**Background**

A distributor of teaching kits wants a block-built humanoid robot that schoolchildren from eight up put together and program, and that turns itself into a car. Schools choose kits by yearly tender, then share them between classes for years. The robot must therefore survive many rebuildings, and lost pieces must be easy to replace. It is a middle-priced product: cost matters, but not ahead of working in class. We mould plastic construction toys.

**Goals**

- It moves forward upright on a level floor and swings its arms. By itself it lies down, becomes a car, drives and stands up again.
- Children build it by hand without tools, take it apart and make other things from the same pieces.
- A program controls every movement, one light and one sound.
- Cells can be changed without taking off a limb.

**Constraints**

- Volume: 20,000 robots a year.
- Standing, at most 250 mm high and 250 mm wide; at most 0.8 kg with cells.
- Supply: 4.5 V from AA cells (IEC LR6).
- Programs arrive through a USB mini-B lead, whose plug is 10.6 mm wide.
- A finger carries 10 g.
- An ankle bears a moment of 0.33 N m.
- As a car, each driven wheel bears 25 N from a hand that presses down.
- A child will hold a moving limb still; its drive must not overheat.
- Use is indoors and dry. EN 71 and EN 62115 apply, and the cells must lie behind a lid that needs a tool.
- Our moulds take at most four side slides. We have no gluing or welding line; metal parts and motors come from outside.

# The design

**Six turning axes and one rolling one**

The robot must stand, lie back, fold and stand up, so the legs set the layout. All these movements happen in one plane, and every powered axis can run across the body. I give each leg a hip and an ankle 50 mm apart, and each arm a shoulder: six servos. Knees would make the steps prettier, but they add two servos, and the cells are the tightest part of this design. Ankles that also roll would let it stand on one foot, for two more servos again. I do without both. The price is that it shuffles: each sole's inner edge lies 10 mm from the middle, so the weight never falls within one sole alone.

Each sole is 60 x 120 mm and reaches 70 mm behind the ankle. That gives the worst static moment, when the robot leans back until it is about to tip. At 0.73 kg, each ankle carries 7.2 N x 0.070 m / 2 = 0.25 N m.

For driving, I could put a motor in each foot, with more leads through the ankles. One motor block behind the head does it with a single axle. It also rolls the torso away from the feet during the fold, which the hips and ankles would otherwise do by dragging. Two free wheels at the heels complete the car. With the hips at 22 degrees and the ankles at -85, it lies on its back on four wheels with about 3 mm under the motor block. One axle cannot steer, so the car drives straight forward and back.

**A block that joins on every face**

Bricks with knobs on top stack in one direction only. A robot needs uprights, crossbars and plates that lock each other, so I choose square studs on a 10 mm grid, with sockets that open to two sides. The main piece is a half block, 20 x 20 x 10 mm. Built from 20 mm cubes alone, the soles would be twice as thick.

Walls of 1.8 mm leave a socket 6.4 mm clear. The stud is 6.48 mm, and round ribs on the socket's inner walls take up the 0.08 mm. Gripping on ribs means that only a few narrow lines in the mould need fine tuning. Four kinds of half block differ in where their studs stand; cubes and wedges complete the set. There are 115 loose blocks in a robot, 53 of them of one kind, or 1.06 million a year. That pays for moulds with two halves and four slides, in ABS, which is tough and keeps its size. The half blocks' sockets and studs have 0.55 degrees of draft.

**A servo that is also a block**

A bought hobby servo would need a bracket, and its shaft comes out at one side. I make my own: a ribbed body 20 x 30 x 31 mm with a stud on four sides, a driven block on the shaft and an idler block on a spigot opposite. Over both end blocks it is 60 mm long, so a leg is held on both sides of the joint.

The motor is a bought can, 10 x 8 x 12 mm, with 1.3 mN m at stall and 16,000 rpm. Four meshes give 46/9 x 49/12 x 41/10 x 35/9 = 333. With 76% taken for the gears, the stall torque is 0.33 N m, and the speed about 285 degrees a second.

At 0.33 N m the last wheel, of 6.1 mm pitch radius, carries 54 N on a tooth 3 mm wide of module 0.35. With a form factor of 0.3 that is 54 / (3 x 0.35 x 0.3) = 170 MPa, far too much for nylon. The last three gears are therefore 42CrMo4, metal injection moulded. Two of them have a pinion directly against a larger wheel, where a hob could not run out. The motor pinion and first gear stay nylon. Both swell in room air, so their mesh is moulded 0.05 mm short of its shaft distance.

The output leaves through a 4.2 mm square into the ABS driven block. At 0.33 N m the pressure at the ends of its 3 mm flats, which bear over 5.1 mm, peaks at 3 x 330 / (4 x 1.5² x 5.1) = 22 MPa, about half of what ABS yields at.

A potentiometer on the output tells a small board in each servo where it stands. If it stays still for 2 s under more than 40% drive, the board holds it at 40%. That leaves 1.8 V x 0.22 A = 0.4 W in the motor, and 0.13 N m, which I take as the rating.

**The axle under a pressing hand**

The drive motor turns the axle through 28.5 to 1. The tyres are 40 mm across, so 245 rpm gives about 0.5 m/s unloaded. The axle sits 1.5 mm off the block's middle, which keeps the tyres 1.5 mm clear of the controller's back.

A tyre's middle lies 14.4 mm outside the axle's 2.8 mm neck. With 25 N on it, the neck sees 360 N mm / 2.16 mm³ = 167 MPa, which drawn low-carbon wire should bear. The hub's ABS seat grips over 4.2 mm, and the tyre's middle lies 9.8 mm from the middle of that grip. Its edge sees 6 x 245 / (2.8 x 4.2²) + 25 / (2.8 x 4.2) = 32 MPa. That will do for a short push, but not for a robot stored under a pile of books.

**Cells, leads and building order**

Three AA cells lie in a bought box across the waist, with a slide switch and a screwed lid. The breastplate is five blocks; pulled off, it lets the box slide out to the front on its slack lead. The controller forms the back, and its underside is itself a plate of 8 x 11 sockets. The USB plug enters at the side through a notch at least 11.2 mm wide, which lets its 10.6 mm grip in as far as the mini-B socket on the main board's edge. A light block sits in the chest and a buzzer block on the shoulder.

The ankle leads climb between the legs close to the hip axis, where swinging draws little lead, and loop inside the waist. Behind the shin they would be pinched against the controller's edge.

Servos, heel wheels, controller, motor block, light and buzzer reach the child finished. The child builds soles outward from their crossbars, then shins, arms and chest. Pelvis, legs, controller and motor block follow, and last the battery box and breastplate.

**What holds, and what I must test**

- **Height and width:** met. It stands 218 mm to its highest stud and is 220 mm wide at the hands, of 250 mm allowed each way.
- **Mass:** 0.73 kg by estimate; to be weighed.
- **Moving upright:** to be tested, with the arms swinging. It is a shuffle with both soles on the floor.
- **Driving:** to be tested. The axle's rated 0.015 N m gives 0.015 / 0.020 = 0.75 N at the tyres.
- **Folding and standing up:** not met, and the weakest point. Four leg servos at 0.25 N m would draw 4 x 0.55 x 0.25 / 0.33 = 1.7 A. With 0.78 ohm in the cells that leaves 3.2 V, where a servo stalls at 0.23 N m. If only the ankles work that hard, it is 0.28. Tired cells will fail here first. The resettable fuse holds only 1.1 A, and after 2 s at a standstill the boards cut back to 0.13 N m, so the robot must not pause on the way. The four already stall once the cells fall below (3.4 + 1.3) / 3 = 1.6 V each, and new ones give no more, so before release the leg servos need a train at least 1.7 / 1.1 = 1.5 times slower than the 333 to 1 train that the model still has. It must be slowed in the last two meshes, as the first gear's nylon pinion can take no more; that costs speed, and its room and the higher stall load on the last gears and the drive square have to be worked out. The four would then draw the fuse's whole 1.1 A, and the boards and the wheel motor come on top, so whether it holds through a fold is to be tested.
- **10 g on a finger:** met at the shoulder. At 104 mm it asks 0.010 N m, and the arm itself, at about 40 g, less than 0.04, of a servo rated at 0.13.
- **0.33 N m at an ankle:** the steel gears and the drive square hold by calculation. The first gear's nylon pinion, at 4.4 / (1.4 x 0.25 x 0.3) = 42 MPa, is close to yield when damp, which leaves nothing for repeated stalls; before release its mesh must be made wider or the first gear steel, and then tested. The studs that tie the driven block to the foot are push fits, and whether they creep out is to be tested. There is no slip clutch; whether the train needs one against a child who forces a leg must be worked out.
- **25 N on each driven wheel:** holds by calculation for a short push; to be confirmed on the hub.
- **Held limb:** the limit of 0.4 W is not in the model yet, as the servo boards lack the electronics for it; once they have them, temperature is to be tested. The wheel motor has no limit planned: held still, it takes 4.5 V x 0.5 A = 2.3 W, so the main board must cut its drive too.
- **4.5 V and USB:** the supply is met. The cover has a notch for the plug and the main board a mini-B socket behind it, but the boards' electronics are not drawn yet, so programming is not met. Before release the main board must get the circuit that loads programs, and it and the servo boards the rest of their electronics; all of it is then to be tested. Leads run to every motor, the light and the buzzer.
- **Cell change:** met without removing a limb, though five blocks and a screw make it slow.
- **Building without tools:** none of the child's joints asks for a tool; only the battery lid needs a screwdriver, as it must. That small hands can push the blocks together and pull them apart is not shown; the forces are to be tried with eight-year-olds.
- **Many rebuildings:** not shown. How long the ribs keep their 0.08 mm of grip is to be tested by repeated plugging. Lost blocks are easy to replace, as they have only six shapes.
- **EN 71 and EN 62115:** the lid is screwed; the rest is to be tested.
- **Moulds and joining:** met, with four slides at most and only press fits, screws and solder.
- **Cost:** not costed. Six servos with three steel gears each are likely to dominate it.

design.py (build123d, millimetres) builds the pieces and their assembly, and ends with product, the parts list, where each made piece names the folder of its shop programs. Its other words: bodies: what moves as one, the first standing still; joins: how the copies of a body hold; joints: a tree, each at 0 in the pose drawn; stops: copies that meet at the end of a range; couples: gears, screws, belts and cables; cables: drawn only; order: each copy with the way it comes from, and how far; show: about six seconds of the product at work; yearly: how many are made in a year; spec: the ratings, loads, sizes and flows of such a product; drives: what moves each axis; tools: tool points with their payload; balances: it walks, flies, swims or balances. Part 1 of 3:

FILE: design.py
"""Block-built transforming biped: 115 push-fit blocks, six servo blocks, a motor block and a controller."""

import functools
import math
from collections import defaultdict, namedtuple

from build123d import *


X, Y, Z = Vector(1, 0, 0), Vector(0, 1, 0), Vector(0, 0, 1)
LOW = (Align.CENTER, Align.CENTER, Align.MIN)
QUARTERS = [(1, 1), (-1, 1), (-1, -1), (1, -1)]
DRAFT = 0.55  # degrees, in sockets, on studs and inside cases

# The block system
GRID = 10
BLOCK = 2 * GRID
BLOCK_WALL, WALL = 1.8, 1.5  # of the blocks, and of the cases
EDGE_R = 0.5
CORNER_R, ROOT_R = WALL / 2, 0.4  # where the walls of a case meet inside, and at the root of a web or spoke
SHUT_OFF = 4  # degrees: the lean of a notch, at whose edges a mould's halves shut on each other
SOCKET = GRID - 2 * BLOCK_WALL  # clear width between wall and ribs
RIB_R = 1
RIB_PITCH = 2.8
WEB = 2 * (BLOCK_WALL - RIB_R)  # between two sockets
WINDOW_DEPTH = BLOCK_WALL + 0.1  # a window breaks through the drafted wall
GRIP = 0.08  # of a push fit, taken up by ribs or flats: twice the 0.02 + 0.02 to which the moulds are tuned there
STUD = SOCKET + GRIP
STUD_L, SHORT_STUD_L = 8, 4.5
STUD_R = 0.6
STUD_BORE = 3.8
LEAD_IN = 0.3
DIMPLE_D, DIMPLE_DEPTH = 1.4, 0.3  # a pin gate tears off in this, under the face
WEDGE_SLOTS = 6
WEDGE_SLOT_W, WEDGE_SLOT_L, WEDGE_SLOT_AT = 1.9, 7, 4.5
WEDGE_SKIN = 1.1  # between the slots and the slope
SLOPE_SOCKET_DEPTH = 6.5
WEDGE_TIP = 0.4  # land on the two sharp edges
SLOPE = Vector(0, -1, -1).normalized()  # the way that a wedge's slope faces


def drafted(outline, amount, taper):
    """A sketch extruded by amount; it narrows by taper degrees a side as it goes."""
    plane = outline.workplanes[0]
    with BuildPart() as prism:
        extrude(outline.sketch, amount=amount, dir=plane.z_dir)
        if taper:
            walls = [face for face in prism.faces() if abs(face.normal_at().dot(plane.z_dir)) < 0.5]
            draft(walls, Plane(plane.origin, z_dir=plane.z_dir * math.copysign(1, amount)), taper)
    return prism.part


def face_plane(cell, way):
    """The face of a grid cell that looks along way."""
    return Plane(cell + way * GRID / 2, x_dir=Y if abs(way.X) > 0.5 else X, z_dir=way)


def socket(cell, way, ribbed, depth, taper=DRAFT):
    """The room of a socket that opens along way. Each wall in ribbed stands back and carries two round ribs that grip the stud."""
    plane = face_plane(cell, way)
    sides = [Vector(round(side.dot(plane.x_dir)), round(side.dot(plane.y_dir))) for side in ribbed]
    with BuildPart() as room:
        with BuildSketch(plane, mode=Mode.PRIVATE) as outline:
            with Locations(sum(sides, Vector()) * RIB_R / 2):
                Rectangle(SOCKET + RIB_R * sum(abs(side.X) for side in sides), SOCKET + RIB_R * sum(abs(side.Y) for side in sides))
            for side in sides:
                with Locations(*[side * (SOCKET / 2 + RIB_R) + Z.cross(side) * k * RIB_PITCH / 2 for k in (-1, 1)]):
                    Circle(RIB_R, mode=Mode.SUBTRACT)
        add(drafted(outline, -depth, taper))
    return room.part


def window(cell, way, ribbed):
    """A second mouth of a socket, through the outer wall."""
    return socket(cell, way, ribbed, WINDOW_DEPTH, 0)


def stud(cell, way, length=STUD_L, lead=LEAD_IN):
    """A square stud on a cell's face, with its lead-in."""
    with BuildPart() as peg:
        with BuildSketch(face_plane(cell, way), mode=Mode.PRIVATE) as outline:
            RectangleRounded(STUD, STUD, STUD_R)
        add(drafted(outline, length, DRAFT))
        chamfer(peg.faces().sort_by(Axis(cell, way))[-1].edges(), lead)
    return peg.part


def stud_bore(cell, way, depth=WINDOW_DEPTH):
    """The hollow of a stud, down to depth under the cell's face."""
    with BuildPart() as bore:
        with BuildSketch(face_plane(cell, way).offset(STUD_L), mode=Mode.PRIVATE) as outline:
            Rectangle(STUD_BORE, STUD_BORE)
        add(drafted(outline, -STUD_L - depth, DRAFT))
    return bore.part


def cell_at(i, j, k=0):
    return Vector(i, j, k) * GRID / 2


# A half block's four cells: the broad face and the edge to which each is open.
HALF_CELLS = [(cell_at(-1, 1), Z, -X), (cell_at(1, -1), Z, X), (cell_at(1, 1), -Z, Y), (cell_at(-1, -1), -Z, -Y)]
# A cube's eight cells; the last lies under the stud and is open to the side only.
CUBE_CELLS = [(cell_at(-1, -1, 1), Z, -Y), (cell_at(1, -1, 1), Z, X), (cell_at(1, 1, 1), Z, Y), (cell_at(-1, 1, 1), Z, -X),
              (cell_at(1, -1, -1), -Z, -Y), (cell_at(1, 1, -1), -Z, X), (cell_at(-1, 1, -1), -Z, Y), (cell_at(-1, -1, -1), -X, -X)]
# A wedge's two square cells, open to the back, to the slope and to one more face.
WEDGE_CELLS = [(cell_at(1, 1, 1), Y, X), (cell_at(-1, 1, 1), Y, Z)]
# The cells that carry a stud, and the way that it points
STUDS = {
    "Half A": [(cell_at(1, -1), -Z), (cell_at(1, 1), Z)],
    "Half B": [(cell_at(1, 1), Z)],
    "Half C": [(cell_at(1, -1), -Y)],
    "Half D": [(cell_at(1, -1), -Y), (cell_at(-1, 1), Y)],
    "Cube": [(cell_at(-1, -1, -1), -Z)],
    "Wedge": [(cell_at(1, 1, 1), Z)],
}


def inner_walls(cell, way):
    """The walls of a cell that face the middle of its block, as seen along way."""
    return [axis * -math.copysign(1, cell.dot(axis)) for axis in (X, Y, Z) if abs(cell.dot(axis)) > 1 and abs(axis.dot(way)) < 0.5]


def half_block(kind, cells=HALF_CELLS):
    with BuildPart() as block:
        Box(BLOCK, BLOCK, GRID)
        fillet(block.edges(), EDGE_R)
        for cell, broad, edge in cells:
            add(socket(cell, broad, inner_walls(cell, broad), GRID - BLOCK_WALL), mode=Mode.SUBTRACT)
            add(window(cell, edge, inner_walls(cell, edge)), mode=Mode.SUBTRACT)
        for cell, way in STUDS[kind]:
            add(stud(cell, way))
            add(stud_bore(cell, way), mode=Mode.SUBTRACT)
    return block.part


def make_half_a():
    return half_block("Half A")


def make_half_b():
    with BuildPart() as block:
        add(half_block("Half B"))
        add(dimple(-Z * GRID / 2, -Z), mode=Mode.SUBTRACT)
    return block.part


def make_half_c():
    return half_block("Half C")


def make_half_d():
    return half_block("Half D")


def make_cube():
    with BuildPart() as cube:
        Box(BLOCK, BLOCK, BLOCK)
        fillet(cube.edges(), EDGE_R)
        for cell, end, side in CUBE_CELLS:
            add(socket(cell, end, inner_walls(cell, end), GRID - WEB / 2), mode=Mode.SUBTRACT)
            if side != end:
                add(window(cell, side, inner_walls(cell, side)), mode=Mode.SUBTRACT)
        add(stud(*STUDS["Cube"][0], SHORT_STUD_L))  # two of them fit into one cell of a wedge
        add(stud_bore(*STUDS["Cube"][0]), mode=Mode.SUBTRACT)
    return cube.part


def wedge_slots():
    """Coring slots in the two thin ends of a wedge; they stop a wall short of the slope."""
    pitch = (BLOCK - 2 * WALL - WEDGE_SLOT_W) / (WEDGE_SLOTS - 1)
    with BuildPart() as slots:
        with BuildSketch(Plane.XY.offset(GRID), mode=Mode.PRIVATE) as outline:
            with Locations((0, -WEDGE_SLOT_AT)):
                Rectangle(WEDGE_SLOT_W, WEDGE_SLOT_L)
        with GridLocations(pitch, 0, WEDGE_SLOTS, 1):
            add(drafted(outline, -GRID, DRAFT))
        split(bisect_by=Plane(-SLOPE * WEDGE_SKIN, z_dir=-SLOPE))
        mirror(about=Plane((0, 0, 0), z_dir=Y - Z))
    return slots.part


def slope_socket(side):
    """One of the two sockets in a wedge's slope. Its ribs run along y, as its cores do"""
    with BuildPart() as room:
        with BuildSketch(Plane(X * side * (GRID - RIB_R) / 2, x_dir=X, z_dir=SLOPE)):
            Rectangle(SOCKET + RIB_R, SOCKET)
        extrude(amount=-SLOPE_SOCKET_DEPTH)
        with BuildSketch(Plane.XZ):
            with Locations(*[(side * WEB / 2, z + k * RIB_PITCH / 2) for z in (0, GRID / 2) for k in (-1, 1)]):
                Circle(RIB_R)
        extrude(amount=GRID, both=True, mode=Mode.SUBTRACT)
    return room.part


def make_wedge():
    with BuildPart() as wedge:
        with BuildSketch(Plane.YZ):
            Polygon((GRID, GRID), (WEDGE_TIP - GRID, GRID), (WEDGE_TIP - GRID, GRID - WEDGE_TIP), (GRID - WEDGE_TIP, WEDGE_TIP - GRID), (GRID, WEDGE_TIP - GRID), align=None)
        extrude(amount=GRID, both=True)
        chamfer([edge for face in wedge.faces().filter_by(Axis.X) for edge in face.edges()], LEAD_IN / 2)
        for cell, back, other in WEDGE_CELLS:
            add(socket(cell, back, inner_walls(cell, back)[:1], GRID - BLOCK_WALL, 0), mode=Mode.SUBTRACT)
            add(window(cell, other, []), mode=Mode.SUBTRACT)
            add(slope_socket(math.copysign(1, cell.X)), mode=Mode.SUBTRACT)
        add(wedge_slots(), mode=Mode.SUBTRACT)
        add(stud(*STUDS["Wedge"][0]))
        add(stud_bore(*STUDS["Wedge"][0]), mode=Mode.SUBTRACT)
    return wedge.part


# Gears
PRESSURE_ANGLE = math.radians(20)
SHIFT = 0.4  # profile shift of every pinion; its wheel has the shift that their centres ask for
ADDENDUM, TIP_GAP = 0.9, 0.25  # in modules: of a pinion, and the round root under every tip
REACH = 1 / 15  # of a wheel's tips inside the pinion's pitch circle, as a share of its diameter
BACKLASH = 0.14  # in modules, for each mesh
GRIP_L = 4.5  # the longest seat that leaves its core without draft
Mesh = namedtuple("Mesh", "module pinion wheel centres")


def polar(radius, degrees):
    return Vector(radius * math.cos(math.radians(degrees)), radius * math.sin(math.radians(degrees)))


def bearing(way):
    return math.degrees(math.atan2(way.Y, way.X))


def gear_outline(mesh, teeth):
    """The involute pinion or wheel of a mesh, with a tooth on +x."""
    module, pinion, wheel, centres = mesh
    tips = {pinion: module * (pinion / 2 + SHIFT + ADDENDUM), wheel: centres - module * pinion * (1 / 2 - REACH)}
    shift = SHIFT if teeth == pinion else centres / module - (pinion + wheel) / 2 - SHIFT
    base, tip, depth = module * teeth / 2 * math.cos(PRESSURE_ANGLE), tips[teeth], centres - tips[pinion + wheel - teeth]
    involute = lambda angle: math.tan(angle) - angle
    thick = (math.pi / 2 + 2 * shift * math.tan(PRESSURE_ANGLE) - BACKLASH / 2) / teeth + involute(PRESSURE_ANGLE)
    half = lambda r: math.degrees(thick - involute(math.acos(min(base / r, 1))))
    foot = max(base, depth)
    radii = (foot, (foot + tip) / 2, tip)
    with BuildSketch() as outline:
        with BuildLine():
            for k in range(teeth):
                middle = k * 360 / teeth
                rise, fall = ([polar(r, middle + side * half(r)) for r in radii] for side in (-1, 1))
                ThreePointArc(*rise)
                Line(rise[2], fall[2])
                ThreePointArc(*fall[::-1])
                ThreePointArc(fall[0], polar(depth - module * TIP_GAP, middle + 180 / teeth), polar(foot, middle + 360 / teeth - half(foot)))
        make_face()
    return outline.sketch


def meshed(turn, teeth, toward, other_teeth):
    """How a gear stands whose mate stands at turn; toward is the bearing from the mate to it."""
    return toward + 180 + 180 / other_teeth - (turn - toward) * teeth / other_teeth


def rod(d, z0, z1, at=(0, 0), taper=0):
    """A round post or core pin, d across at z0; with draft it narrows toward z1."""
    with BuildPart() as post:
        with BuildSketch(Plane.XY.offset(z0), mode=Mode.PRIVATE) as outline:
            with Locations(tuple(at)[:2]):
                Circle(d / 2)
        add(drafted(outline, z1 - z0, taper))
    return post.part


def bar(x0, x1, y0, y1, z0, z1, taper=0, radius=0):
    """A rib, pad or pocket, to size at z0; with draft it narrows toward z1."""
    with BuildPart() as rib:
        with BuildSketch(Plane.XY.offset(z0), mode=Mode.PRIVATE) as outline:
            with Locations(((x0 + x1) / 2, (y0 + y1) / 2)):
                Rectangle(abs(x1 - x0), abs(y1 - y0))
            if radius:
                fillet(outline.vertices(), radius)
        add(drafted(outline, z1 - z0, taper))
    return rib.part


def tub(x0, x1, y0, y1, mouth, floor):
    """The drafted room inside a case, rounded where its walls meet each other and the floor."""
    with BuildPart() as room:
        add(bar(x0, x1, y0, y1, mouth, floor, DRAFT))
        rim = room.faces().sort_by(Axis.Z, reverse=mouth > floor)[0].edges()
        fillet(room.edges() - rim, CORNER_R)
    return room.part


def pointed(shape, way, lead=LEAD_IN):
    """A pin, spigot or tongue with a lead-in on the end that looks along way."""
    with BuildPart() as peg:
        add(shape)
        chamfer(peg.faces().sort_by(Axis((0, 0, 0), way))[-1].edges(), lead)
    return peg.part


def bore(d, z0, z1, at=(0, 0), lead=LEAD_IN, taper=0):
    """A round hole with a lead-in at its mouth z0."""
    with BuildPart() as hole:
        add([rod(d, z0, z1, at, taper), rod(d + 2 * lead, z0, z0 + math.copysign(lead + 0.02, z1 - z0), at, 45)])
    return hole.part


def pin_slot(d, play, z0, z1, at):
    """A slot with a lead-in at its mouth z0: it holds a pin along y, and leaves it play along x."""
    with BuildPart() as hole:
        for lead, end, taper in ((0, z1, 0), (LEAD_IN, z0 + math.copysign(LEAD_IN + 0.02, z1 - z0), 45)):
            with BuildSketch(Plane.XY.offset(z0), mode=Mode.PRIVATE) as outline:
                with Locations(tuple(at)[:2]):
                    SlotCenterToCenter(play, d + 2 * lead)
            add(drafted(outline, end - z0, taper))
    return hole.part


def press_seat(d, z0, z1, at=(0, 0)):
    """A deep blind hole that guides a pin from its mouth z0 on, and grips it at the bottom."""
    neck = z1 + math.copysign(GRIP_L, z0 - z1)
    with BuildPart() as hole:
        add([bore(d + 0.15, z0, neck, at, taper=DRAFT), bore(d, neck, z1, at, 0.04)])
    return hole.part


def hexagon(flats, z0, z1, at=(0, 0), lead=LEAD_IN):
    """A six-sided hole with a lead-in at z0: a round pin that is pushed in crushes its flats."""
    with BuildPart() as hole:
        with BuildSketch(Plane.XY.offset(z0)):
            with Locations(at):
                RegularPolygon(flats / 2, 6, major_radius=False)
        extrude(amount=z1 - z0)
        add(rod(flats + 2 * lead, z0, z0 + math.copysign(lead + 0.1, z1 - z0), at, 45))
    return hole.part


def dimple(at, way):
    """The recess of a pin gate or ejector in a face that looks along way."""
    return rod(DIMPLE_D, at.Z, at.Z - way.Z * DIMPLE_DEPTH, at, 10)


def toothed(mesh, teeth, z0, z1):
    with BuildPart() as rim:
        with BuildSketch(Plane.XY.offset(z0)):
            add(gear_outline(mesh, teeth))
        extrude(amount=z1 - z0)
    return rim.part


def web_gate(mesh, z):
    """Where a wheel is gated: on its underside, between its thrust face and its teeth."""
    return Vector(0.3 * mesh.module * mesh.wheel, 0, z)


def cluster_gear(driven, driving, levels, shaft):
    """The wheel of one mesh under the pinion of the next, running free on a shaft."""
    low, middle, top = levels
    with BuildPart() as gear:
        add([toothed(driven, driven.wheel, low, middle), toothed(driving, driving.pinion, middle, top)])
        add([bore(shaft + FINE_RUNNING, low, top), dimple(web_gate(driven, low), -Z)], mode=Mode.SUBTRACT)
    return gear.part


def motor_pinion(mesh, levels, shaft):
    """It is pressed on until the shaft's end meets the floor of its bore."""
    low, floor, top = levels
    with BuildPart() as pinion:
        add(toothed(mesh, mesh.pinion, low, top))
        add(bore(shaft * (1 - SNUG), low, floor), mode=Mode.SUBTRACT)
    return pinion.part


# Servo block: z along the shaft toward the driven block, x from the shaft toward the flat face
SERVO_X = (-GRID, BLOCK)
SERVO_BACK, SERVO_SEAM, COVER_SEAM, SERVO_FRONT = -17, -10, 3, 14  # the back, the case and the cover lie between these
DECK_TOP = 1.5  # the deck lies between the motor, under z = 0, and the gears
SERVO_WALL = 1.2  # and its ribs
POCKET_DEPTH = 2
SERVO_ROOM = GRID - POCKET_DEPTH - SERVO_WALL  # half the width inside
ROOF = SERVO_FRONT - SERVO_WALL
FLOOR = SERVO_BACK + SERVO_WALL
STUD_SEAT = STUD + 0.1
END_BLOCK_AT = 25
SERVO_STUDS = [(Vector(15, 5, -5), X), (Vector(5, 5, -5), Y), (Vector(15, -5, -5), -Y), (Vector(-5, -5, -5), -X)]
# Length and lead-in of each. The one on -y is 1 shorter than its fellows, to pass the toe block as the foot folds
SERVO_STUD_ENDS = [(STUD_L, LEAD_IN), (SHORT_STUD_L, LEAD_IN), (SHORT_STUD_L - 1, 0.5), (SHORT_STUD_L, LEAD_IN)]
NOTCH_W, NOTCH_DEPTH, NOTCH_Z = 5, 1, 6.5  # the lead lies in these notches under a block
CASE_SCREWS = [(x, y) for x in (-6.3, 17.6) for y in (-6.3, 6.3)]
CASE_SCREW_D, CASE_SCREW_L, CASE_SCREW_SEAT = 1.4, 24, -15.6
LEAD_EXIT = Vector(POCKET_DEPTH - GRID, 2.8, -13.2)
GROMMET_NECK, GROMMET_SLOT, GROMMET_L, GROMMET_IN, LEAD_D = 3.4, 3.3, 3.2, 1.8, 2.4
HUB_D, HUB_GAP = 10, 0.3
SPIGOT_D, SPIGOT_L = 4, 2.7  # the idler block turns on this
SCREW_D, PILOT_D, CLEAR_D = 2, 1.6, 2.2  # thread-forming screws
RUNNING = 0.2  # play of a moulded journal or seat
CLOSE_RUNNING, JOURNAL_PLAY, FINE_RUNNING = 0.15, 0.12, 0.05  # of a wheel; of an output shaft in its case; on a ground pin, whose core holds 0.02
SNUG = 0.01  # interference of a bore on a knurl, or on a boss that it only locates, as a share of the diameter
KNURL = 0.04  # height of its ridges
# The train from the motor on, 333 to 1: the first and third gear run on the pin, the second on the potentiometer's shaft.
PIN_AT = Vector(7.7, 0)
SERVO_MESHES = [Mesh(0.25, 9, 46, 6.825), Mesh(0.25, 12, 49, PIN_AT.X), Mesh(0.3, 10, 41, PIN_AT.X), Mesh(0.35, 9, 35, PIN_AT.X)]
SWELL = 0.05  # the first mesh is nylon on nylon, and is moulded this much short of its shafts, which it makes up in room air
MOTOR_AT = PIN_AT + X * (SERVO_MESHES[0].centres + SWELL)
PIN_D, PIN_L, PIN_FOOT, PIN_BOSS = 1.5, 16, -3, 3.2
PIN_GRIP, PIN_PLAY = 0.02, 0.02  # at its foot, and at its tip
END_PLAY = 0.1
GEAR_LEVELS = [(1.9, 3, 5), (3.3, 4.7, 8), (5.1, 7.7, 11.2)]  # underside and top of each cluster's wheel, top of its pinion
PINION_Z, OUTPUT_Z = (1.4, 3.3, 3.9), (8.1, 11.1)
JOURNAL_D, DRIVE_SQUARE = 6, 4.2
OUTPUT_TIP, OUTPUT_SCREW_L, OUTPUT_THREAD_L, OUTPUT_HOLE_L = END_BLOCK_AT - GRID / 2, 6, 5.2, 8  # M2
STOP_R, LUG_ANGLE, SERVO_TRAVEL = (4.2, 5.5), 18, 96  # the lug's radii, half its width, and how far it runs each way
RECESS_X, RECESS_FLOOR, TOWER_D, TOWER_ROOM = 8, 10, 6.6, 4.6  # the front steps down over the motor, round the pin's tower
TONGUE_L, END_TONGUE_X = 2.5, (16.8, BLOCK - SERVO_WALL - 0.04)  # tongues lead one shell onto the next
SERVO_MOTOR_D, SERVO_MOTOR_FLATS, SERVO_MOTOR_L, SERVO_MOTOR_NOSE, SERVO_MOTOR_SHAFT = 10, 8, 12, 3.4, 0.8
MOTOR_BOSS_L, MOTOR_SLACK = 0.8, 0.3  # a motor's rear bearing, and the room behind it
POT_D, POT_Z, POT_SHAFT, POT_FLAT, POT_TIP, POT_TAB = 9, (-6, -2), 1.5, 0.4, 10.9, 1.9
SERVO_BOARD_T, SERVO_BOARD_X, SERVO_BOARD_W, SERVO_BOARD_CUT = 0.8, (-6.5, 7.3), 13, 3.4
SERVO_PADS = {"lead": [(-2.2, y) for y in (4.6, 2.6, 0.6)], "pot": [(x, -4.3) for x in (-2, 0, 2)], "motor": [(5.8, y) for y in (2.3, 4.3)]}
WIRE_HOLE, PIN_HOLE = 0.8, 1


def pocket(way, a0, a1, z0, z1):
    """A pocket between the ribs of a servo's side, from a0 to a1 across it. At the lead end its wall slopes, so that the corner rib runs askew."""
    across = X if abs(way.Y) else Y
    floor = [max(a0, POCKET_DEPTH + 1 - GRID), a1 if abs(way.Y) else min(a1, GRID - POCKET_DEPTH - 1)]
    corners = [way * GRID + across * a for a in (a0, a1)] + [way * (GRID - POCKET_DEPTH) + across * a for a in floor[::-1]]
    with BuildPart() as room:
        with BuildSketch(Plane.XY.offset(z0)):
            Polygon(*[(corner.X, corner.Y) for corner in corners], align=None)
        extrude(amount=z1 - z0, dir=Z)
    return room.part


def servo_recesses():
    """The pockets and notches in a servo's sides and the hollows of its studs, each with the way to which it opens."""
    rib, edge, far = SERVO_WALL / 2, GRID - SERVO_WALL, BLOCK - SERVO_WALL
    low, high = (-GRID + STUD_SEAT) / 2, (-GRID - STUD_SEAT) / 2
    beside = [(FLOOR, high), (low, ROOF)]
    between = (high + SERVO_WALL, low - SERVO_WALL)
    rows = [(-edge, -rib), (rib, GRID - rib), (GRID + rib, far)]
    fields = [(way, row, column) for way in (Y, -Y) for row in rows for column in beside]
    fields += [(Y, row, between) for row in ((-edge, -low), (-high, far))] + [(-Y, row, between) for row in (rows[0], (rib, GRID - low))]
    fields += [(-X, row, column) for row in ((-edge, -rib), (rib, edge)) for column in beside] + [(-X, (rib, edge), between)]
    notches = [bar(-GRID, NOTCH_DEPTH - GRID, -GRID, GRID, NOTCH_Z - NOTCH_W / 2, NOTCH_Z + NOTCH_W / 2), bar(-GRID, NOTCH_DEPTH - GRID, 2, 2 + NOTCH_W, high - 1, SERVO_FRONT)]
    bores = [(way, stud_bore(cell, way, 0 if way == X else POCKET_DEPTH)) for cell, way in SERVO_STUDS]
    return [(way, pocket(way, *row, *column)) for way, row, column in fields] + [(-X, notch) for notch in notches] + bores


@functools.cache
def servo_skin():
    """The ribbed body of a servo block, solid."""
    with BuildPart() as skin:
        add(bar(*SERVO_X, -GRID, GRID, SERVO_BACK, SERVO_FRONT))
        fillet(skin.edges(), EDGE_R)
        add([stud(*place, *end) for place, end in zip(SERVO_STUDS, SERVO_STUD_ENDS)])
        add([room for _, room in servo_recesses()], mode=Mode.SUBTRACT)
        add([rod(4.8, FLOOR - 0.2, FLOOR + 1.4, at) for at in CASE_SCREWS])  # swellings round the screw heads
    return skin.part


def servo_shell(z0, z1, *rooms):
    """The slice of the body from z0 to z1. Each room runs from its mouth to its bottom, and has a screw boss of that size in each corner."""
    with BuildPart() as shell:
        add(servo_skin())
        add(bar(-BLOCK, 3 * GRID, -BLOCK, BLOCK, z0, z1), mode=Mode.INTERSECT)
        for mouth, bottom, boss_d in rooms:
            with BuildSketch(Plane.XY.offset(mouth), mode=Mode.PRIVATE) as outline:
                with Locations((GRID / 2 + POCKET_DEPTH / 2, 0)):
                    Rectangle(SERVO_ROOM + BLOCK - SERVO_WALL, 2 * SERVO_ROOM)
                with Locations(*CASE_SCREWS):
                    Circle(boss_d / 2, mode=Mode.SUBTRACT)
                with Locations(*[(x + math.copysign(0.5, x), y + math.copysign(0.3, y)) for x, y in CASE_SCREWS]):
                    Rectangle(1.6, 1.4, mode=Mode.SUBTRACT)
            add(drafted(outline, bottom - mouth, DRAFT), mode=Mode.SUBTRACT)
    return shell.part


def tongues(x0, x1, thick, root, seam):
    """A rib on each long wall of a servo shell, which runs on past the seam and leads the next shell on."""
    inside, tip = SERVO_ROOM - 0.04, seam + TONGUE_L
    with BuildPart() as pair:
        add(bar(x0, x1, inside - thick - 0.1, SERVO_ROOM + 0.5, root, seam, DRAFT))
        add(pointed(bar(x0 + 0.1, x1 - 0.1, inside - thick, inside, seam, tip), Z))
        mirror(about=Plane.XZ)
    return pair.part


def lead_slot(outlet, seam):
    """The slot in which a grommet lies, open to the seam."""
    x, y, z = outlet
    return bar(x - 0.2, x + WALL + 0.3, y - GROMMET_SLOT / 2, y + GROMMET_SLOT / 2, z - GROMMET_SLOT / 2, seam, -DRAFT)


def lead_tongue(outlet, seam):
    """It shuts that slot, down to the grommet's neck."""
    x, y, z = outlet
    half = (GROMMET_SLOT - 0.1) / 2
    return pointed(bar(x, x + SERVO_WALL, y - half, y + half, seam, z + GROMMET_SLOT / 2), -Z)


def flatted(d, flats, z0, z1, at=(0, 0), taper=0):
    """A round can with two flats, which face y."""
    with BuildPart() as can:
        with BuildSketch(Plane.XY.offset(z0), mode=Mode.PRIVATE) as outline:
            with Locations(tuple(at)[:2]):
                Circle(d / 2)
                Rectangle(2 * d, flats, mode=Mode.INTERSECT)
        add(drafted(outline, z1 - z0, taper))
    return can.part


def sector(inner, outer, middle, angle, z0, z1):
    """A part of a ring that reaches angle degrees to each side of the bearing middle."""
    with BuildPart() as lug:
        with BuildSketch(Plane.XY.offset(z0)):
            Circle(outer)
            Polygon((0, 0), *[tuple(polar(BLOCK, middle + k * angle))[:2] for k in (-1, 1)], align=None, mode=Mode.INTERSECT)
            Circle(inner, mode=Mode.SUBTRACT)
        extrude(amount=z1 - z0)
    return lug.part


def make_servo_cover():
    far, ceiling, step = BLOCK - SERVO_WALL, RECESS_FLOOR - SERVO_WALL, RECESS_X - SERVO_WALL
    seat, stop = GEAR_LEVELS[2][2] + END_PLAY, 180 - SERVO_TRAVEL - LUG_ANGLE
    with BuildPart() as cover:
        add(servo_shell(COVER_SEAM, SERVO_FRONT, (COVER_SEAM, ROOF, 2.9)))
        add(bar(step, far + 0.5, -SERVO_ROOM - 0.5, SERVO_ROOM + 0.5, ROOF, ceiling, DRAFT))
        add(bar(RECESS_X, far, -SERVO_ROOM, SERVO_ROOM, SERVO_FRONT, RECESS_FLOOR, DRAFT, EDGE_R), mode=Mode.SUBTRACT)
        add([split(rod(TOWER_D, RECESS_FLOOR, SERVO_FRONT, PIN_AT, DRAFT), Plane.YZ.offset(PIN_AT.X), mode=Mode.PRIVATE), rod(PIN_BOSS + 0.6, ROOF, seat, PIN_AT)])
        add(rod(2 * STOP_R[0] - 0.4, ROOF, seat))  # the output gear's bearing
        add([bar(STOP_R[0] - 0.6, SERVO_ROOM + 1.4, 0, -side * SERVO_WALL, ROOF, seat).rotate(Axis.Z, side * stop) for side in (-1, 1)])  # the lug on the output gear stops at these ribs
        add([rod(TOWER_ROOM, COVER_SEAM, seat, PIN_AT), bore(PIN_D + PIN_PLAY, seat, PIN_FOOT + PIN_L + END_PLAY, PIN_AT)], mode=Mode.SUBTRACT)
        add([bore(JOURNAL_D + JOURNAL_PLAY, seat, SERVO_FRONT), dimple(MOTOR_AT + Z * RECESS_FLOOR, Z)], mode=Mode.SUBTRACT)
        add([bore(0.8 * CASE_SCREW_D, COVER_SEAM, CASE_SCREW_SEAT + CASE_SCREW_L + 0.6, at, 0.2) for at in CASE_SCREWS], mode=Mode.SUBTRACT)
    return cover.part


def make_servo_case():
    jaw, tab = MOTOR_AT.X - (SERVO_MOTOR_FLATS + RUNNING) / 2, POT_TAB / 2 - 0.02
    first, second = (levels[0] - END_PLAY for levels in GEAR_LEVELS[:2])
    with BuildPart() as case:
        add(servo_shell(SERVO_SEAM, COVER_SEAM, (SERVO_SEAM, 0, 3.4), (COVER_SEAM, DECK_TOP, 3.4)))
        add([tongues(PIN_AT.X / 2 - 0.9, PIN_AT.X / 2 + 0.9, 1, DECK_TOP, COVER_SEAM), tongues(12.4, 14.8, SERVO_WALL, DECK_TOP, COVER_SEAM), lead_tongue(LEAD_EXIT, SERVO_SEAM)])
        add([bar(END_TONGUE_X[0], BLOCK - 0.5, -1.5, 1.5, DECK_TOP, COVER_SEAM), pointed(bar(*END_TONGUE_X, -1.5, 1.5, COVER_SEAM, COVER_SEAM + TONGUE_L), Z)])
        add([rod(PIN_BOSS, DECK_TOP, first, PIN_AT), rod(PIN_BOSS + 0.6, 0, PIN_FOOT - 1, PIN_AT, DRAFT)])
        add([rod(PIN_BOSS, DECK_TOP, second), rod(PIN_BOSS + 0.6, 0, POT_Z[1])])  # the long bearing of the potentiometer's shaft, which carries the output gear's foot
        add([pointed(bar(-SERVO_ROOM - 0.5, -POT_D / 2 - 0.4, side * tab, side * (tab + SERVO_WALL), 0, POT_Z[1] - 3, DRAFT), -Z) for side in (-1, 1)])  # its body floats on that shaft, and these only stop it turning
        add([bar(-2, 2, side * (SERVO_ROOM - 1.1), side * (SERVO_ROOM + 0.5), 0, SERVO_SEAM, DRAFT) for side in (-1, 1)])  # the board lies on these
        add(pointed(bar(jaw - SERVO_WALL, jaw, -2, 2, 0, -3), -Z))  # this jaw and the end wall hold the motor's flats
        add([bore(SERVO_MOTOR_NOSE * (1 - SNUG), 0, DECK_TOP, MOTOR_AT), bore(POT_SHAFT + FINE_RUNNING, POT_Z[1], second), bore(PIN_D - PIN_GRIP, first, PIN_FOOT, PIN_AT)], mode=Mode.SUBTRACT)
        add([rod(CASE_SCREW_D + 0.1, COVER_SEAM, SERVO_SEAM, at, -DRAFT) for at in CASE_SCREWS], mode=Mode.SUBTRACT)
    return case.part


def make_servo_back():
    with BuildPart() as back:
        add(servo_shell(SERVO_BACK, SERVO_SEAM, (SERVO_SEAM, FLOOR, 3.4)))
        add([bar(-2, 2, side * (SERVO_ROOM - 1.1), side * (SERVO_ROOM + 0.5), FLOOR, SERVO_SEAM - SERVO_BOARD_T, DRAFT) for side in (-1, 1)])  # these clamp the board
        add(tongues(8.5, 11.5, SERVO_WALL, FLOOR, SERVO_SEAM))
        add(rod(3, FLOOR, -SERVO_MOTOR_L - MOTOR_BOSS_L - MOTOR_SLACK, MOTOR_AT))  # behind the motor
        add([rod(SPIGOT_D, FLOOR, FLOOR + 3), pointed(rod(SPIGOT_D, SERVO_BACK, SERVO_BACK - SPIGOT_L), -Z), rod(HUB_D - 2, SERVO_BACK, SERVO_BACK - HUB_GAP + END_PLAY)])
        add([rod(PILOT_D, SERVO_BACK - SPIGOT_L, FLOOR + 3, taper=DRAFT), lead_slot(LEAD_EXIT, SERVO_SEAM)], mode=Mode.SUBTRACT)
        add([rod(CASE_SCREW_D + 0.1, CASE_SCREW_SEAT, SERVO_SEAM, at, -DRAFT) for at in CASE_SCREWS], mode=Mode.SUBTRACT)
        add([rod(2.9, SERVO_BACK, CASE_SCREW_SEAT, at) for at in CASE_SCREWS], mode=Mode.SUBTRACT)
        add(dimple(Vector(12.6, 0, SERVO_BACK), -Z), mode=Mode.SUBTRACT)  # between the far screws
    return back.part


END_CELLS = [(cell, Z, edge) for cell, _, edge in HALF_CELLS]  # an end block's four sockets all open outward
HEAD_ROOM = 5.2  # for a screw head, where the webs cross
DRIVEN_HUB_L = END_BLOCK_AT - GRID / 2 - SERVO_FRONT - HUB_GAP
IDLER_HUB_L = END_BLOCK_AT - GRID / 2 + SERVO_BACK - HUB_GAP
IDLER_SEAT = END_BLOCK_AT + SERVO_BACK - SPIGOT_L + RUNNING  # under the screw's head


def drive_square(z0, z1, play=0, taper=DRAFT):
    half = (DRIVE_SQUARE + play) / 2
    return bar(-half, half, -half, half, z0, z1, taper, 0.6 + play / 2)


def make_driven_block():
    mouth = -GRID / 2 - DRIVEN_HUB_L
    with BuildPart() as block:
        add(half_block("Half C", END_CELLS))
        with BuildSketch(Plane.XY.offset(-GRID / 2), mode=Mode.PRIVATE) as outline:
            Circle(HUB_D / 2)
            with PolarLocations(HUB_D / 2, 4):
                Rectangle(3, 1.1, mode=Mode.SUBTRACT)
        add(drafted(outline, -DRIVEN_HUB_L, DRAFT))
        add([drive_square(mouth, -GRID / 2, 0.02), drive_square(mouth, mouth + LEAD_IN + 0.1, 2 * LEAD_IN, 45)], mode=Mode.SUBTRACT)
        add([rod(CLEAR_D, -GRID / 2, 0), rod(HEAD_ROOM, GRID / 2, WALL - GRID / 2, taper=DRAFT)], mode=Mode.SUBTRACT)
    return block.part


def make_idler_block():
    mouth = -GRID / 2 - IDLER_HUB_L
    with BuildPart() as block:
        add(half_block("Half C", END_CELLS))
        add(rod(HUB_D, -GRID / 2, mouth))
        add([bore(SPIGOT_D + RUNNING, mouth, 0), rod(HEAD_ROOM + 0.2, GRID / 2, -IDLER_SEAT, taper=DRAFT)], mode=Mode.SUBTRACT)
    return block.part


def make_servo_pinion():
    return motor_pinion(SERVO_MESHES[0], PINION_Z, SERVO_MOTOR_SHAFT)


def make_first_gear():
    return cluster_gear(*SERVO_MESHES[0:2], GEAR_LEVELS[0], PIN_D)


def make_second_gear():
    return cluster_gear(*SERVO_MESHES[1:3], GEAR_LEVELS[1], POT_SHAFT)


def make_third_gear():
    return cluster_gear(*SERVO_MESHES[2:4], GEAR_LEVELS[2], PIN_D)


def pot_key(z0, z1, play=0):
    """The end of the potentiometer's shaft, with its flat."""
    with BuildPart() as key:
        add(rod(POT_SHAFT + play, z0, z1))
        add(bar(POT_FLAT + play / 2, 2, -2, 2, z0, z1), mode=Mode.SUBTRACT)
    return key.part


def output_blank(key_play):
    """The output gear before it is drilled and tapped."""
    (low, high), mesh = OUTPUT_Z, SERVO_MESHES[3]
    with BuildPart() as gear:
        add(toothed(mesh, mesh.wheel, low, high))
        add(rod(9, low, high - WALL, taper=DRAFT), mode=Mode.SUBTRACT)
        add([rod(4, high - WALL, low), rod(JOURNAL_D + 1.4, high, high + END_PLAY), pointed(rod(JOURNAL_D, high, SERVO_FRONT + HUB_GAP), Z, 0.2)])
        add(sector(*STOP_R, 180, LUG_ANGLE, high, ROOF - 2 * END_PLAY))  # stop lug
        add(pointed(drive_square(SERVO_FRONT + HUB_GAP, OUTPUT_TIP), Z))
        add([pot_key(low, OUTPUT_TIP - OUTPUT_HOLE_L, key_play), rod(POT_SHAFT + 2 * LEAD_IN, low, low + 0.7, taper=45)], mode=Mode.SUBTRACT)
    return gear.part


def make_output_gear():
    with BuildPart() as gear:
        add(output_blank(PIN_PLAY))
        add([bore(SCREW_D, OUTPUT_TIP, OUTPUT_TIP - OUTPUT_THREAD_L, lead=0.2), rod(PILOT_D, OUTPUT_TIP, OUTPUT_TIP - OUTPUT_HOLE_L)], mode=Mode.SUBTRACT)
    return gear.part


def can_motor(d, flats, length, nose, nose_l, shaft, tags):
    """A brushed can motor with its face on z = 0, a bearing boss at each end and two solder tags."""
    with BuildPart() as can:
        add(pointed(flatted(d, flats, -length, 0), Z))
        add([pointed(rod(nose, 0, nose_l), Z, 0.2), rod(nose, -length, -length - MOTOR_BOSS_L)])
        add([bar(x - 0.15, x + 0.15, -0.7, 0.7, -length, -length - 1.8) for x in (-tags, tags)])
        add(rod(shaft + 0.02, 1 - length, nose_l), mode=Mode.SUBTRACT)
    return can.part


def motor_shaft(d, back, knurled):
    """A motor's shaft, with a straight knurl where the pinion sits."""
    with BuildPart() as shaft:
        add(pointed(rod(d, back, knurled[1]), Z, d / 6))
        with BuildSketch(Plane.XY.offset(knurled[0])):
            with PolarLocations(d / 2, 12):
                RegularPolygon(KNURL, 4)
        extrude(amount=knurled[1] - knurled[0] - LEAD_IN)
    return shaft.part


SERVO_MOTOR_TAGS = 3.4


def make_servo_motor():
    return can_motor(SERVO_MOTOR_D, SERVO_MOTOR_FLATS, SERVO_MOTOR_L, SERVO_MOTOR_NOSE, PINION_Z[0] - 0.2, SERVO_MOTOR_SHAFT, SERVO_MOTOR_TAGS)


def make_servo_motor_shaft():
    return motor_shaft(SERVO_MOTOR_SHAFT, 1.05 - SERVO_MOTOR_L, PINION_Z)


def make_potentiometer():
    """Its three legs go straight into the board."""
    (low, high), legs = POT_Z, SERVO_PADS["pot"]
    with BuildPart() as pot:
        add([rod(POT_D, low, high), bar(-POT_D / 2 - 1.4, 0, -POT_TAB / 2, POT_TAB / 2, high - 2.5, high), bar(legs[0][0] - 0.8, legs[2][0] + 0.8, legs[0][1] - 0.8, 0, low, low + 1.5)])
        add([pointed(rod(0.6, low, SERVO_SEAM - SERVO_BOARD_T - 0.8, at), -Z, 0.15) for at in legs])
        add(rod(POT_SHAFT + 0.04, low + 1, high), mode=Mode.SUBTRACT)
    return pot.part


def make_potentiometer_shaft():
    with BuildPart() as shaft:
        add([rod(POT_SHAFT, POT_Z[0] + 1.05, GEAR_LEVELS[1][2]), pointed(pot_key(GEAR_LEVELS[1][2], POT_TIP), Z, 0.2)])
    return shaft.part


def bare_board(corners, thickness, holes):
    with BuildPart() as board:
        with BuildSketch():
            Polygon(*corners, align=None)
            for d, places in holes:
                with Locations(*places):
                    Circle(d / 2, mode=Mode.SUBTRACT)
        extrude(amount=thickness)
    return board.part


SERVO_BOARD = [(x, side * y) for side in (-1, 1) for x, y in [(SERVO_BOARD_X[0], SERVO_BOARD_W / 2 - SERVO_BOARD_CUT), (SERVO_BOARD_X[0] + SERVO_BOARD_CUT, SERVO_BOARD_W / 2), (SERVO_BOARD_X[1], SERVO_BOARD_W / 2)][::-side]]


def make_servo_board():
    return bare_board(SERVO_BOARD, SERVO_BOARD_T, [(WIRE_HOLE, pads) for pads in SERVO_PADS.values()])


def make_grommet():
    neck = GROMMET_NECK / 2
    with BuildPart() as grommet:
        add([bar(-2.1, 2.1, -2.1, 2.1, 0, GROMMET_L, 4, 0.6), bar(-neck, neck, -neck, neck, 0, -GROMMET_IN)])
        add(bar(-neck, neck, -2.2, 2.2, -SERVO_WALL - 0.05, -GROMMET_IN))  # its flange, behind the wall
        add(rod(LEAD_D, -GROMMET_IN, GROMMET_L), mode=Mode.SUBTRACT)
    return grommet.part


def dowel(d, length):
    with BuildPart() as pin:
        Cylinder(d / 2, length, align=LOW)
        chamfer(pin.edges().filter_by(GeomType.CIRCLE), d / 10)
    return pin.part


def pan_screw(d, length, washer=0, tapping=True):
    """A cross-recessed pan head screw, pointed if it is for plastics; washer is the diameter of a flange under the head."""
    head, high, point = (1.9 * d, 0.8 * d, 0.4 * d) if tapping else (2 * d, 0.8 * d, 0.12 * d)
    with BuildPart() as screw:
        with BuildSketch(Plane.XZ):
            Polygon((0, -length), (d / 2 - point, -length), (d / 2, 2 * point - length), (d / 2, 0), (head / 2, 0), (head / 2, 0.5 * d), (0.65 * d, high), (0, high), align=None)
        revolve(axis=Axis.Z)
        if washer:
            add(rod(washer, 0, 0.4))
        with BuildSketch(Plane.XY.offset(high)):
            Rectangle(1.1 * d, 0.25 * d)
            Rectangle(0.25 * d, 1.1 * d)
        extrude(amount=-0.5 * d, mode=Mode.SUBTRACT)
    return screw.part


# Wheels: z from the open back to the face
WHEEL_D, WHEEL_W, WHEEL_ROOM = 36, 10, 30
TYRE_BORE, TYRE_CORD, GROOVE_Z = 34, 3, 3.9  # as fitted: the free ring is 35 across its middle, and is stretched by 6%
TREAD_Z = (1.2, 6.5)
DISH_D, DISH_DEPTH = 15, 1.4
SPOKE_T, STUB_SEAT, STUB_L = 1.4, 5, 7
WHEEL_GAP = 0.5  # between a wheel or hub and its block
BOSS_D = 7.4  # of a hub or wheel block: it reaches in to that shoulder
BEARING_TOP = STUB_L - STUB_SEAT - WHEEL_GAP - GRID / 2 - RUNNING  # in a wheel block
WHEEL_CELLS = [(cell, edge if cell == STUDS["Half B"][0][0] else Z, edge) for cell, _, edge in HALF_CELLS]  # its sockets open away from the wheel; the one under the stud to the side only
HUB_REACH, HUB_GATE = 10.5, Vector(6, 0)
AXLE_D, AXLE_END_D, HUB_SEAT_L = 3, 2.8, 7  # the steel axle of the motor block; its knurled ends pass through the bearings


def make_wheel():
    rim, dish, room = WHEEL_D / 2, DISH_D / 2, WHEEL_ROOM / 2
    low, (back, front) = WHEEL_W - DISH_DEPTH, TREAD_Z
    with BuildPart() as wheel:
        with BuildSketch(Plane.XZ):
            with BuildLine():
                Polyline((0, low - WALL), (dish - 1, low - WALL), (dish + 0.6, WHEEL_W - 1.7), (room - 2, WHEEL_W - 1.7), (room - 0.1, WHEEL_W - 3), (room, 0), (rim - back, 0))
                RadiusArc((rim - back, 0), (rim, back), -back)
                Line((rim, back), (rim, front))
                RadiusArc((rim, front), (rim - 1, front + 1), -1)
                ThreePointArc((rim - 1, front + 1), (rim - 2.6, 9.3), (rim - 5.5, WHEEL_W))
                Line((rim - 5.5, WHEEL_W), (dish, WHEEL_W))
                ThreePointArc((dish, WHEEL_W), (dish - 1.2, low + 0.4), (dish - 3, low))
                Polyline((dish - 3, low), (1, low), (0, low - 0.4), (0, low - WALL))
            make_face()
            with Locations(((TYRE_BORE + TYRE_CORD) / 2, GROOVE_Z)):
                Circle(TYRE_CORD / 2, mode=Mode.SUBTRACT)
        revolve(axis=Axis.Z)
        with PolarLocations(0, 4):
            add(bar(SPIGOT_D / 2, room + 0.5, -SPOKE_T / 2, SPOKE_T / 2, low - 0.2, 0.5, DRAFT))
        flanks = [face for face in wheel.faces().filter_by(GeomType.PLANE) if abs(face.normal_at().Z) < 0.1 and face.bounding_box().size.Z > WHEEL_W / 2]
        fillet([edge for flank in flanks for edge in flank.edges() if edge.center().Z > 1 and math.hypot(edge.center().X, edge.center().Y) > SPIGOT_D], ROOT_R)  # the spokes' roots
        add(rod(BOSS_D + 1, 0, STUB_SEAT + 0.4, taper=DRAFT), mode=Mode.SUBTRACT)
        add([rod(6, low - 1, STUB_SEAT), pointed(rod(SPIGOT_D, STUB_SEAT, STUB_SEAT - STUB_L), -Z)])
        add(rod(PILOT_D, STUB_SEAT - STUB_L, low - 2.4, taper=DRAFT), mode=Mode.SUBTRACT)
    return wheel.part


def make_wheel_block():
    """A half block with the bearing of a heel wheel on its closed underside."""
    mouth = RUNNING - STUB_SEAT - WHEEL_GAP - GRID / 2
    with BuildPart() as block:
        add(half_block("Half B", WHEEL_CELLS))
        add(rod(BOSS_D, -GRID / 2, mouth, taper=DRAFT))
        add([bore(SPIGOT_D + CLOSE_RUNNING, mouth, BEARING_TOP), rod(HEAD_ROOM, BEARING_TOP, GRID / 2 + STUD_L, taper=-DRAFT)], mode=Mode.SUBTRACT)
    return block.part


def make_hub():
    """It is pressed on a knurl until the axle meets the floor of its bore; it grips a wheel's stub and drives its spokes by two forks."""
    reach, fork, plate = WHEEL_ROOM / 2 - 1, 4.5, 2
    top, neck, slot = HUB_REACH + STUB_SEAT, HUB_REACH + STUB_SEAT - STUB_L + GRIP_L, (SPOKE_T + RUNNING) / 2
    with BuildPart() as hub:
        with BuildSketch():
            Polygon((reach, -fork), (reach, fork), (0, 8), (-reach, fork), (-reach, -fork), (0, -8), align=None)
        extrude(amount=plate)
        add([pointed(bar(side * (reach - 1.8), side * reach, -fork, fork, plate, top, DRAFT), Z) for side in (-1, 1)])
        add([bar(-BLOCK, BLOCK, -slot, slot, top, HUB_REACH + 0.3, DRAFT), bar(-BLOCK, BLOCK, -slot - 0.8, slot + 0.8, top, top - 1, 45)], mode=Mode.SUBTRACT)
        add(rod(BOSS_D, plate, top, taper=DRAFT))
        add([press_seat(AXLE_END_D * (1 - SNUG), 0, HUB_SEAT_L), dimple(HUB_GATE, -Z)], mode=Mode.SUBTRACT)
        add([bore(SPIGOT_D + 0.6, top, neck, taper=DRAFT), hexagon(SPIGOT_D - GRIP, neck, top - STUB_L - RUNNING)], mode=Mode.SUBTRACT)
    return hub.part


def make_tyre():
    with BuildPart() as tyre:
        Torus((TYRE_BORE - GRIP + TYRE_CORD) / 2, TYRE_CORD / 2)  # its stretch draws it into the groove
    return tyre.part


# Motor block: x along it from the axle, y away from the studs
MOTOR_X = (-60, 20)
MOTOR_ROOM = GRID - WALL  # half the width inside, and the height of the lid's seam
MOTOR_STUDS = [(Vector(5, -5, 5), -Y), (Vector(-55, -5, -5), -Y)]
AXLE_OFF = Vector(0, 1.5)  # off the middle, so that the tyres clear what the block is plugged into
DRIVE_MESHES = [Mesh(0.4, 9, 28, 7.4), Mesh(0.4, 9, 33, 8.4), Mesh(0.5, 10, 25, 8.75)]  # 28.5 to 1; the first wheel is a crown
MIDDLE_AT = -X * math.sqrt(DRIVE_MESHES[2].centres**2 - AXLE_OFF.Y**2)
CROWN_AT = MIDDLE_AT - X * DRIVE_MESHES[1].centres
MIDDLE_Z, CROWN_Z, AXLE_GEAR_Z = (-1.2, 1.6, 6), (-3.8, -1.5, 2), (2.6, 5.6, 6)  # underside of each, where its pinion or hub begins, and its top
CROWN_SLOT = 0.4  # play of the crown's pin in the lid, along the line of the two pins, whose distance scatters by 0.11 each way
CROWN_R, CROWN_TEETH_Z = (5.4, 6.3), (-2.45, -1.6)
DRIVE_PINS = [(MIDDLE_AT, MIDDLE_Z), (CROWN_AT, CROWN_Z)]
DRIVE_MOTOR_D, DRIVE_MOTOR_FLATS, DRIVE_MOTOR_L, DRIVE_MOTOR_NOSE, DRIVE_MOTOR_SHAFT, DRIVE_MOTOR_TAGS = 15.5, 12, 18.6, 6, 1.5, 5
DRIVE_MOTOR_X = CROWN_AT.X - 9.8

DRIVE_PINION_Z = (1.8, 4.6, 5.4)
SHELL_SCREWS = [(-53, 4.6), (13, 0)]
SHELL_SCREW_SEAT, SCREW_L = 1.6, 8
MOTOR_LEAD_EXIT, WIRE_D = Vector(MOTOR_X[0], -2, 4), 1.2


def cross_rod(d, plane, length):
    """A round seat or hole along the plane's normal, centred on it."""
    with BuildPart() as seat:
        with BuildSketch(plane):
            Circle(d / 2)
        extrude(amount=length / 2, both=True)
    return seat.part


def motor_case(z0, z1):
    """The slice of the motor block's solid body from z0 to z1."""
    with BuildPart() as case:
        add(bar(*MOTOR_X, -GRID, GRID, -GRID, GRID, radius=0.8))
        fillet(case.edges().filter_by(Plane.XY), EDGE_R)
        add(bar(MOTOR_X[0], MOTOR_X[1], -GRID, GRID, z0, z1), mode=Mode.INTERSECT)
    return case.part


def motor_cradle(side, half):
    """What holds the motor on that side of its axis: a wall with a half-round seat for its nose, and a pad under its can."""
    pad = DRIVE_MOTOR_X - DRIVE_MOTOR_L + 2
    with BuildPart() as cradle:
        add(bar(DRIVE_MOTOR_X, DRIVE_MOTOR_X + WALL, -half, half, side * MOTOR_ROOM, 0, DRAFT))
        add(cross_rod(DRIVE_MOTOR_NOSE, Plane.YZ.offset(DRIVE_MOTOR_X), 5), mode=Mode.SUBTRACT)
        add(bar(pad, pad + SERVO_WALL, -2, 2, side * MOTOR_ROOM, side * (DRIVE_MOTOR_D / 2 + 0.05)))
    return cradle.part


def make_motor_shell():
    """A tub: the pins are pressed into its floor, and gears, axle and motor are dropped in one by one."""
    floor, wall, behind = -MOTOR_ROOM, MOTOR_ROOM + 0.5, DRIVE_MOTOR_X - DRIVE_MOTOR_L - MOTOR_SLACK
    x, y, z = MOTOR_LEAD_EXIT
    with BuildPart() as shell:
        add(motor_case(-GRID, MOTOR_ROOM))
        add(tub(MOTOR_X[0] + WALL, MOTOR_X[1] - WALL, -MOTOR_ROOM, MOTOR_ROOM, MOTOR_ROOM, floor), mode=Mode.SUBTRACT)
        add([rod(PIN_BOSS + 0.5, floor, levels[0] - END_PLAY / 2, at, DRAFT) for at, levels in DRIVE_PINS])
        add([rod(AXLE_D + 2 * SERVO_WALL, floor, -AXLE_GEAR_Z[2], AXLE_OFF), *[rod(4.4, floor, 0, at, DRAFT) for at in SHELL_SCREWS], motor_cradle(-1, wall)])
        for side in (-1, 1):
            add(pointed(bar(behind - SERVO_WALL, behind, side * 3.6, side * wall, floor, 3, DRAFT), Z))  # behind the motor
            add([pointed(bar(rib, rib + SERVO_WALL, side * DRIVE_MOTOR_FLATS / 2, side * wall, floor, 3, DRAFT), Z) for rib in (behind + 4, DRIVE_MOTOR_X - 4)])  # on its flats
        add([press_seat(PIN_D - PIN_GRIP, MIDDLE_Z[0] - END_PLAY / 2, floor, MIDDLE_AT), bore(PIN_D - PIN_GRIP, CROWN_Z[0] - END_PLAY / 2, floor, CROWN_AT)], mode=Mode.SUBTRACT)
        add([bore(AXLE_D + JOURNAL_PLAY, -AXLE_GEAR_Z[2], -GRID, AXLE_OFF), *[bore(PILOT_D, 0, SHELL_SCREW_SEAT - SCREW_L - 1, at, taper=DRAFT) for at in SHELL_SCREWS]], mode=Mode.SUBTRACT)
        add([lead_slot(MOTOR_LEAD_EXIT, MOTOR_ROOM), bar(x + SERVO_WALL, x + 2 * WALL, y - 2.4, y + 2.4, z - 2.4, MOTOR_ROOM, -DRAFT)], mode=Mode.SUBTRACT)  # the wall is thinner behind the grommet
        for cell, way in MOTOR_STUDS:
            add(stud(cell, way))
            add(stud_bore(cell, way, 0), mode=Mode.SUBTRACT)
    return shell.part


def make_motor_lid():
    inside, tips = MOTOR_ROOM - 0.04, PIN_L - MOTOR_ROOM + RUNNING
    under, over_middle, over_crown = (levels[2] + CLOSE_RUNNING for levels in (AXLE_GEAR_Z, MIDDLE_Z, CROWN_Z))
    rim = lambda inset: bar(MOTOR_X[0] + GRID - inside + inset, MOTOR_X[1] - GRID + inside - inset, inset - inside, inside - inset, MOTOR_ROOM, MOTOR_ROOM - WALL, radius=0.8)
    with BuildPart() as lid:
        add(pointed(rim(0), -Z, 0.5))  # the spigot that locates it
        add(rim(SERVO_WALL), mode=Mode.SUBTRACT)
        add(bar(MOTOR_X[0], MOTOR_X[0] + 2 * WALL, MOTOR_LEAD_EXIT.Y - 3, MOTOR_LEAD_EXIT.Y + 3, 0, MOTOR_ROOM), mode=Mode.SUBTRACT)
        add([motor_case(MOTOR_ROOM, GRID), lead_tongue(MOTOR_LEAD_EXIT, MOTOR_ROOM), motor_cradle(1, 4.5)])
        add([rod(PIN_BOSS + 0.4, MOTOR_ROOM, over_middle, MIDDLE_AT, DRAFT), rod(PIN_BOSS + 0.4 + CROWN_SLOT, MOTOR_ROOM, over_crown, CROWN_AT, DRAFT)])
        add([rod(AXLE_D + 2 * SERVO_WALL, MOTOR_ROOM, under, AXLE_OFF), *[rod(6.4, MOTOR_ROOM, 0, at, DRAFT) for at in SHELL_SCREWS]])
        add([bore(PIN_D + PIN_PLAY, over_middle, tips, MIDDLE_AT), pin_slot(PIN_D + PIN_PLAY, CROWN_SLOT, over_crown, tips, CROWN_AT)], mode=Mode.SUBTRACT)
        add([bore(AXLE_D + JOURNAL_PLAY, under, GRID, AXLE_OFF), *[rod(CLEAR_D, 0, GRID, at) for at in SHELL_SCREWS]], mode=Mode.SUBTRACT)
        add([rod(4.1, SHELL_SCREW_SEAT, GRID, at, -DRAFT) for at in SHELL_SCREWS], mode=Mode.SUBTRACT)
    return lid.part


def make_drive_motor():
    return can_motor(DRIVE_MOTOR_D, DRIVE_MOTOR_FLATS, DRIVE_MOTOR_L, DRIVE_MOTOR_NOSE, WALL, DRIVE_MOTOR_SHAFT, DRIVE_MOTOR_TAGS)


def make_drive_motor_shaft():
    return motor_shaft(DRIVE_MOTOR_SHAFT, 1.05 - DRIVE_MOTOR_L, DRIVE_PINION_Z)


def make_suppression_capacitor():
    """A ceramic disc across the motor's tags, in the motor's coordinates."""
    low = -DRIVE_MOTOR_L - 2.9
    with BuildPart() as capacitor:
        add([rod(3.4, low - 0.7, low + 0.7), cross_rod(0.5, Plane((0, 0, low), z_dir=X), 2 * DRIVE_MOTOR_TAGS + 0.8)])
        add([rod(0.4, low, -DRIVE_MOTOR_L - 1.8, (side * DRIVE_MOTOR_TAGS, 0)) for side in (-1, 1)])
    return capacitor.part


def make_drive_pinion():
    return motor_pinion(DRIVE_MESHES[0], DRIVE_PINION_Z, DRIVE_MOTOR_SHAFT)


def make_crown_gear():
    (inner, outer), (root, tip), (low, shoulder, top) = CROWN_R, CROWN_TEETH_Z, CROWN_Z
    crown, spur = DRIVE_MESHES[:2]
    with BuildPart() as gear:
        add(rod(2 * outer + 0.2, low, root))
        with BuildSketch(*[Plane(polar(inner, turn), x_dir=polar(1, turn + 90), z_dir=polar(1, turn)) for turn in [k * 360 / crown.wheel for k in range(crown.wheel)]]):
            Polygon((-0.4, root), (0.4, root), (0.1, tip), (-0.1, tip), align=None)
        extrude(amount=outer - inner)
        add([rod(5, root, shoulder), toothed(spur, spur.pinion, shoulder, top)])
        add([bore(PIN_D + FINE_RUNNING, low, top), dimple(web_gate(crown, low), -Z)], mode=Mode.SUBTRACT)
    return gear.part


def make_middle_gear():
    return cluster_gear(*DRIVE_MESHES[1:3], MIDDLE_Z, PIN_D)


AXLE_SHOULDER = GRID + WHEEL_GAP
AXLE_END = AXLE_SHOULDER + HUB_SEAT_L
AXLE_KNURLS = [(-AXLE_END, -AXLE_SHOULDER), (AXLE_GEAR_Z[0], AXLE_GEAR_Z[2]), (AXLE_SHOULDER, AXLE_END)]  # under a hub, the gear and the other hub


def make_axle_gear():
    (low, high, top), mesh = AXLE_GEAR_Z, DRIVE_MESHES[2]
    with BuildPart() as gear:
        add([toothed(mesh, mesh.wheel, low, high), rod(AXLE_D + 2 * SERVO_WALL, high, top)])
        add([bore(AXLE_D * (1 - SNUG), low, top), dimple(web_gate(mesh, low), -Z)], mode=Mode.SUBTRACT)
    return gear.part


def axle_profile():
    """Half of the axle's section, as radius and height."""
    r, end = AXLE_D / 2, AXLE_END_D / 2
    half = [(r, AXLE_SHOULDER - 0.2), (end, AXLE_SHOULDER), (end, AXLE_END - LEAD_IN), (end - LEAD_IN, AXLE_END), (0, AXLE_END)]
    return [(radius, -z) for radius, z in half[::-1]] + half


def make_axle():
    with BuildPart() as axle:
        with BuildSketch(Plane.XZ):
            Polygon(*axle_profile(), align=None)
        revolve(axis=Axis.Z)
    return axle.part


# Controller: z from the socketed underside to the cover, y from the battery cradle to the far end
BASE_X, BASE_Y, COVER_TOP = 40, 55, 26
CRADLE_END = -15
BOARD_Z, BOARD_T = 14, 1.6  # the board and where its ports and buttons lie
MAIN_BOARD = [(-37.5, -12.5), (37.5, -12.5), (37.5, 43.5), (-37.5, 43.5)]
BOARD_SCREWS = [(x, y) for x in (-30, 30) for y in (-5, 35)]
PIN_PITCH, PORT_PITCH = 2.54, 5.5
Wafer = namedtuple("Wafer", "pitch end wall width height plugged")  # end: from the last pin; plugged: the top of the plug over the board
XH = Wafer(2.5, 2.45, 0.75, 5.75, 7, 9.8)  # JST XH, 3 A
SERVO_PORTS = [((k - 3.5) * PORT_PITCH, 15) for k in range(8)]
SENSOR_PORTS = [((k - 3.5) * PORT_PITCH, 28) for k in range(8)]
WAFERS = {"M1": (-30, 24), "M2": (-30, 15), "power": (30, 8)}
BUTTONS = [(x, 38.5) for x in (-18, -6, 6, 18)]
USB_Y, USB_NOTCH = 22, 13  # the notch passes a USB mini-B plug, 10.6 wide
BASE_CELLS = [Vector(x, y, GRID / 2) for x in range(5 - BASE_X, BASE_X, GRID) for y in range(5 - BASE_Y, BASE_Y, GRID)]
UPPER_CELLS = [cell + Z * GRID for cell in BASE_CELLS if (abs(cell.X) > BASE_X - GRID and cell.Y < CRADLE_END) or (abs(cell.X) < BASE_X - GRID and cell.Y > BASE_Y - GRID)]


def outward(cell):
    """The sides of the controller's base that a cell lies on."""
    return [way for way, reach in ((X, BASE_X), (-X, BASE_X), (Y, BASE_Y), (-Y, BASE_Y)) if cell.dot(way) > reach - GRID]


def base_ribs(cell):
    """A socket of the base is ribbed on the two walls that run in from its edge."""
    sides = outward(cell)
    if len(sides) == 2:
        return [-way for way in sides]
    ribbed = [Y, -Y] if sides and abs(sides[0].X) else [X, -X]
    return [way for way in ribbed if cell.Z < GRID or cell + way * GRID in UPPER_CELLS]
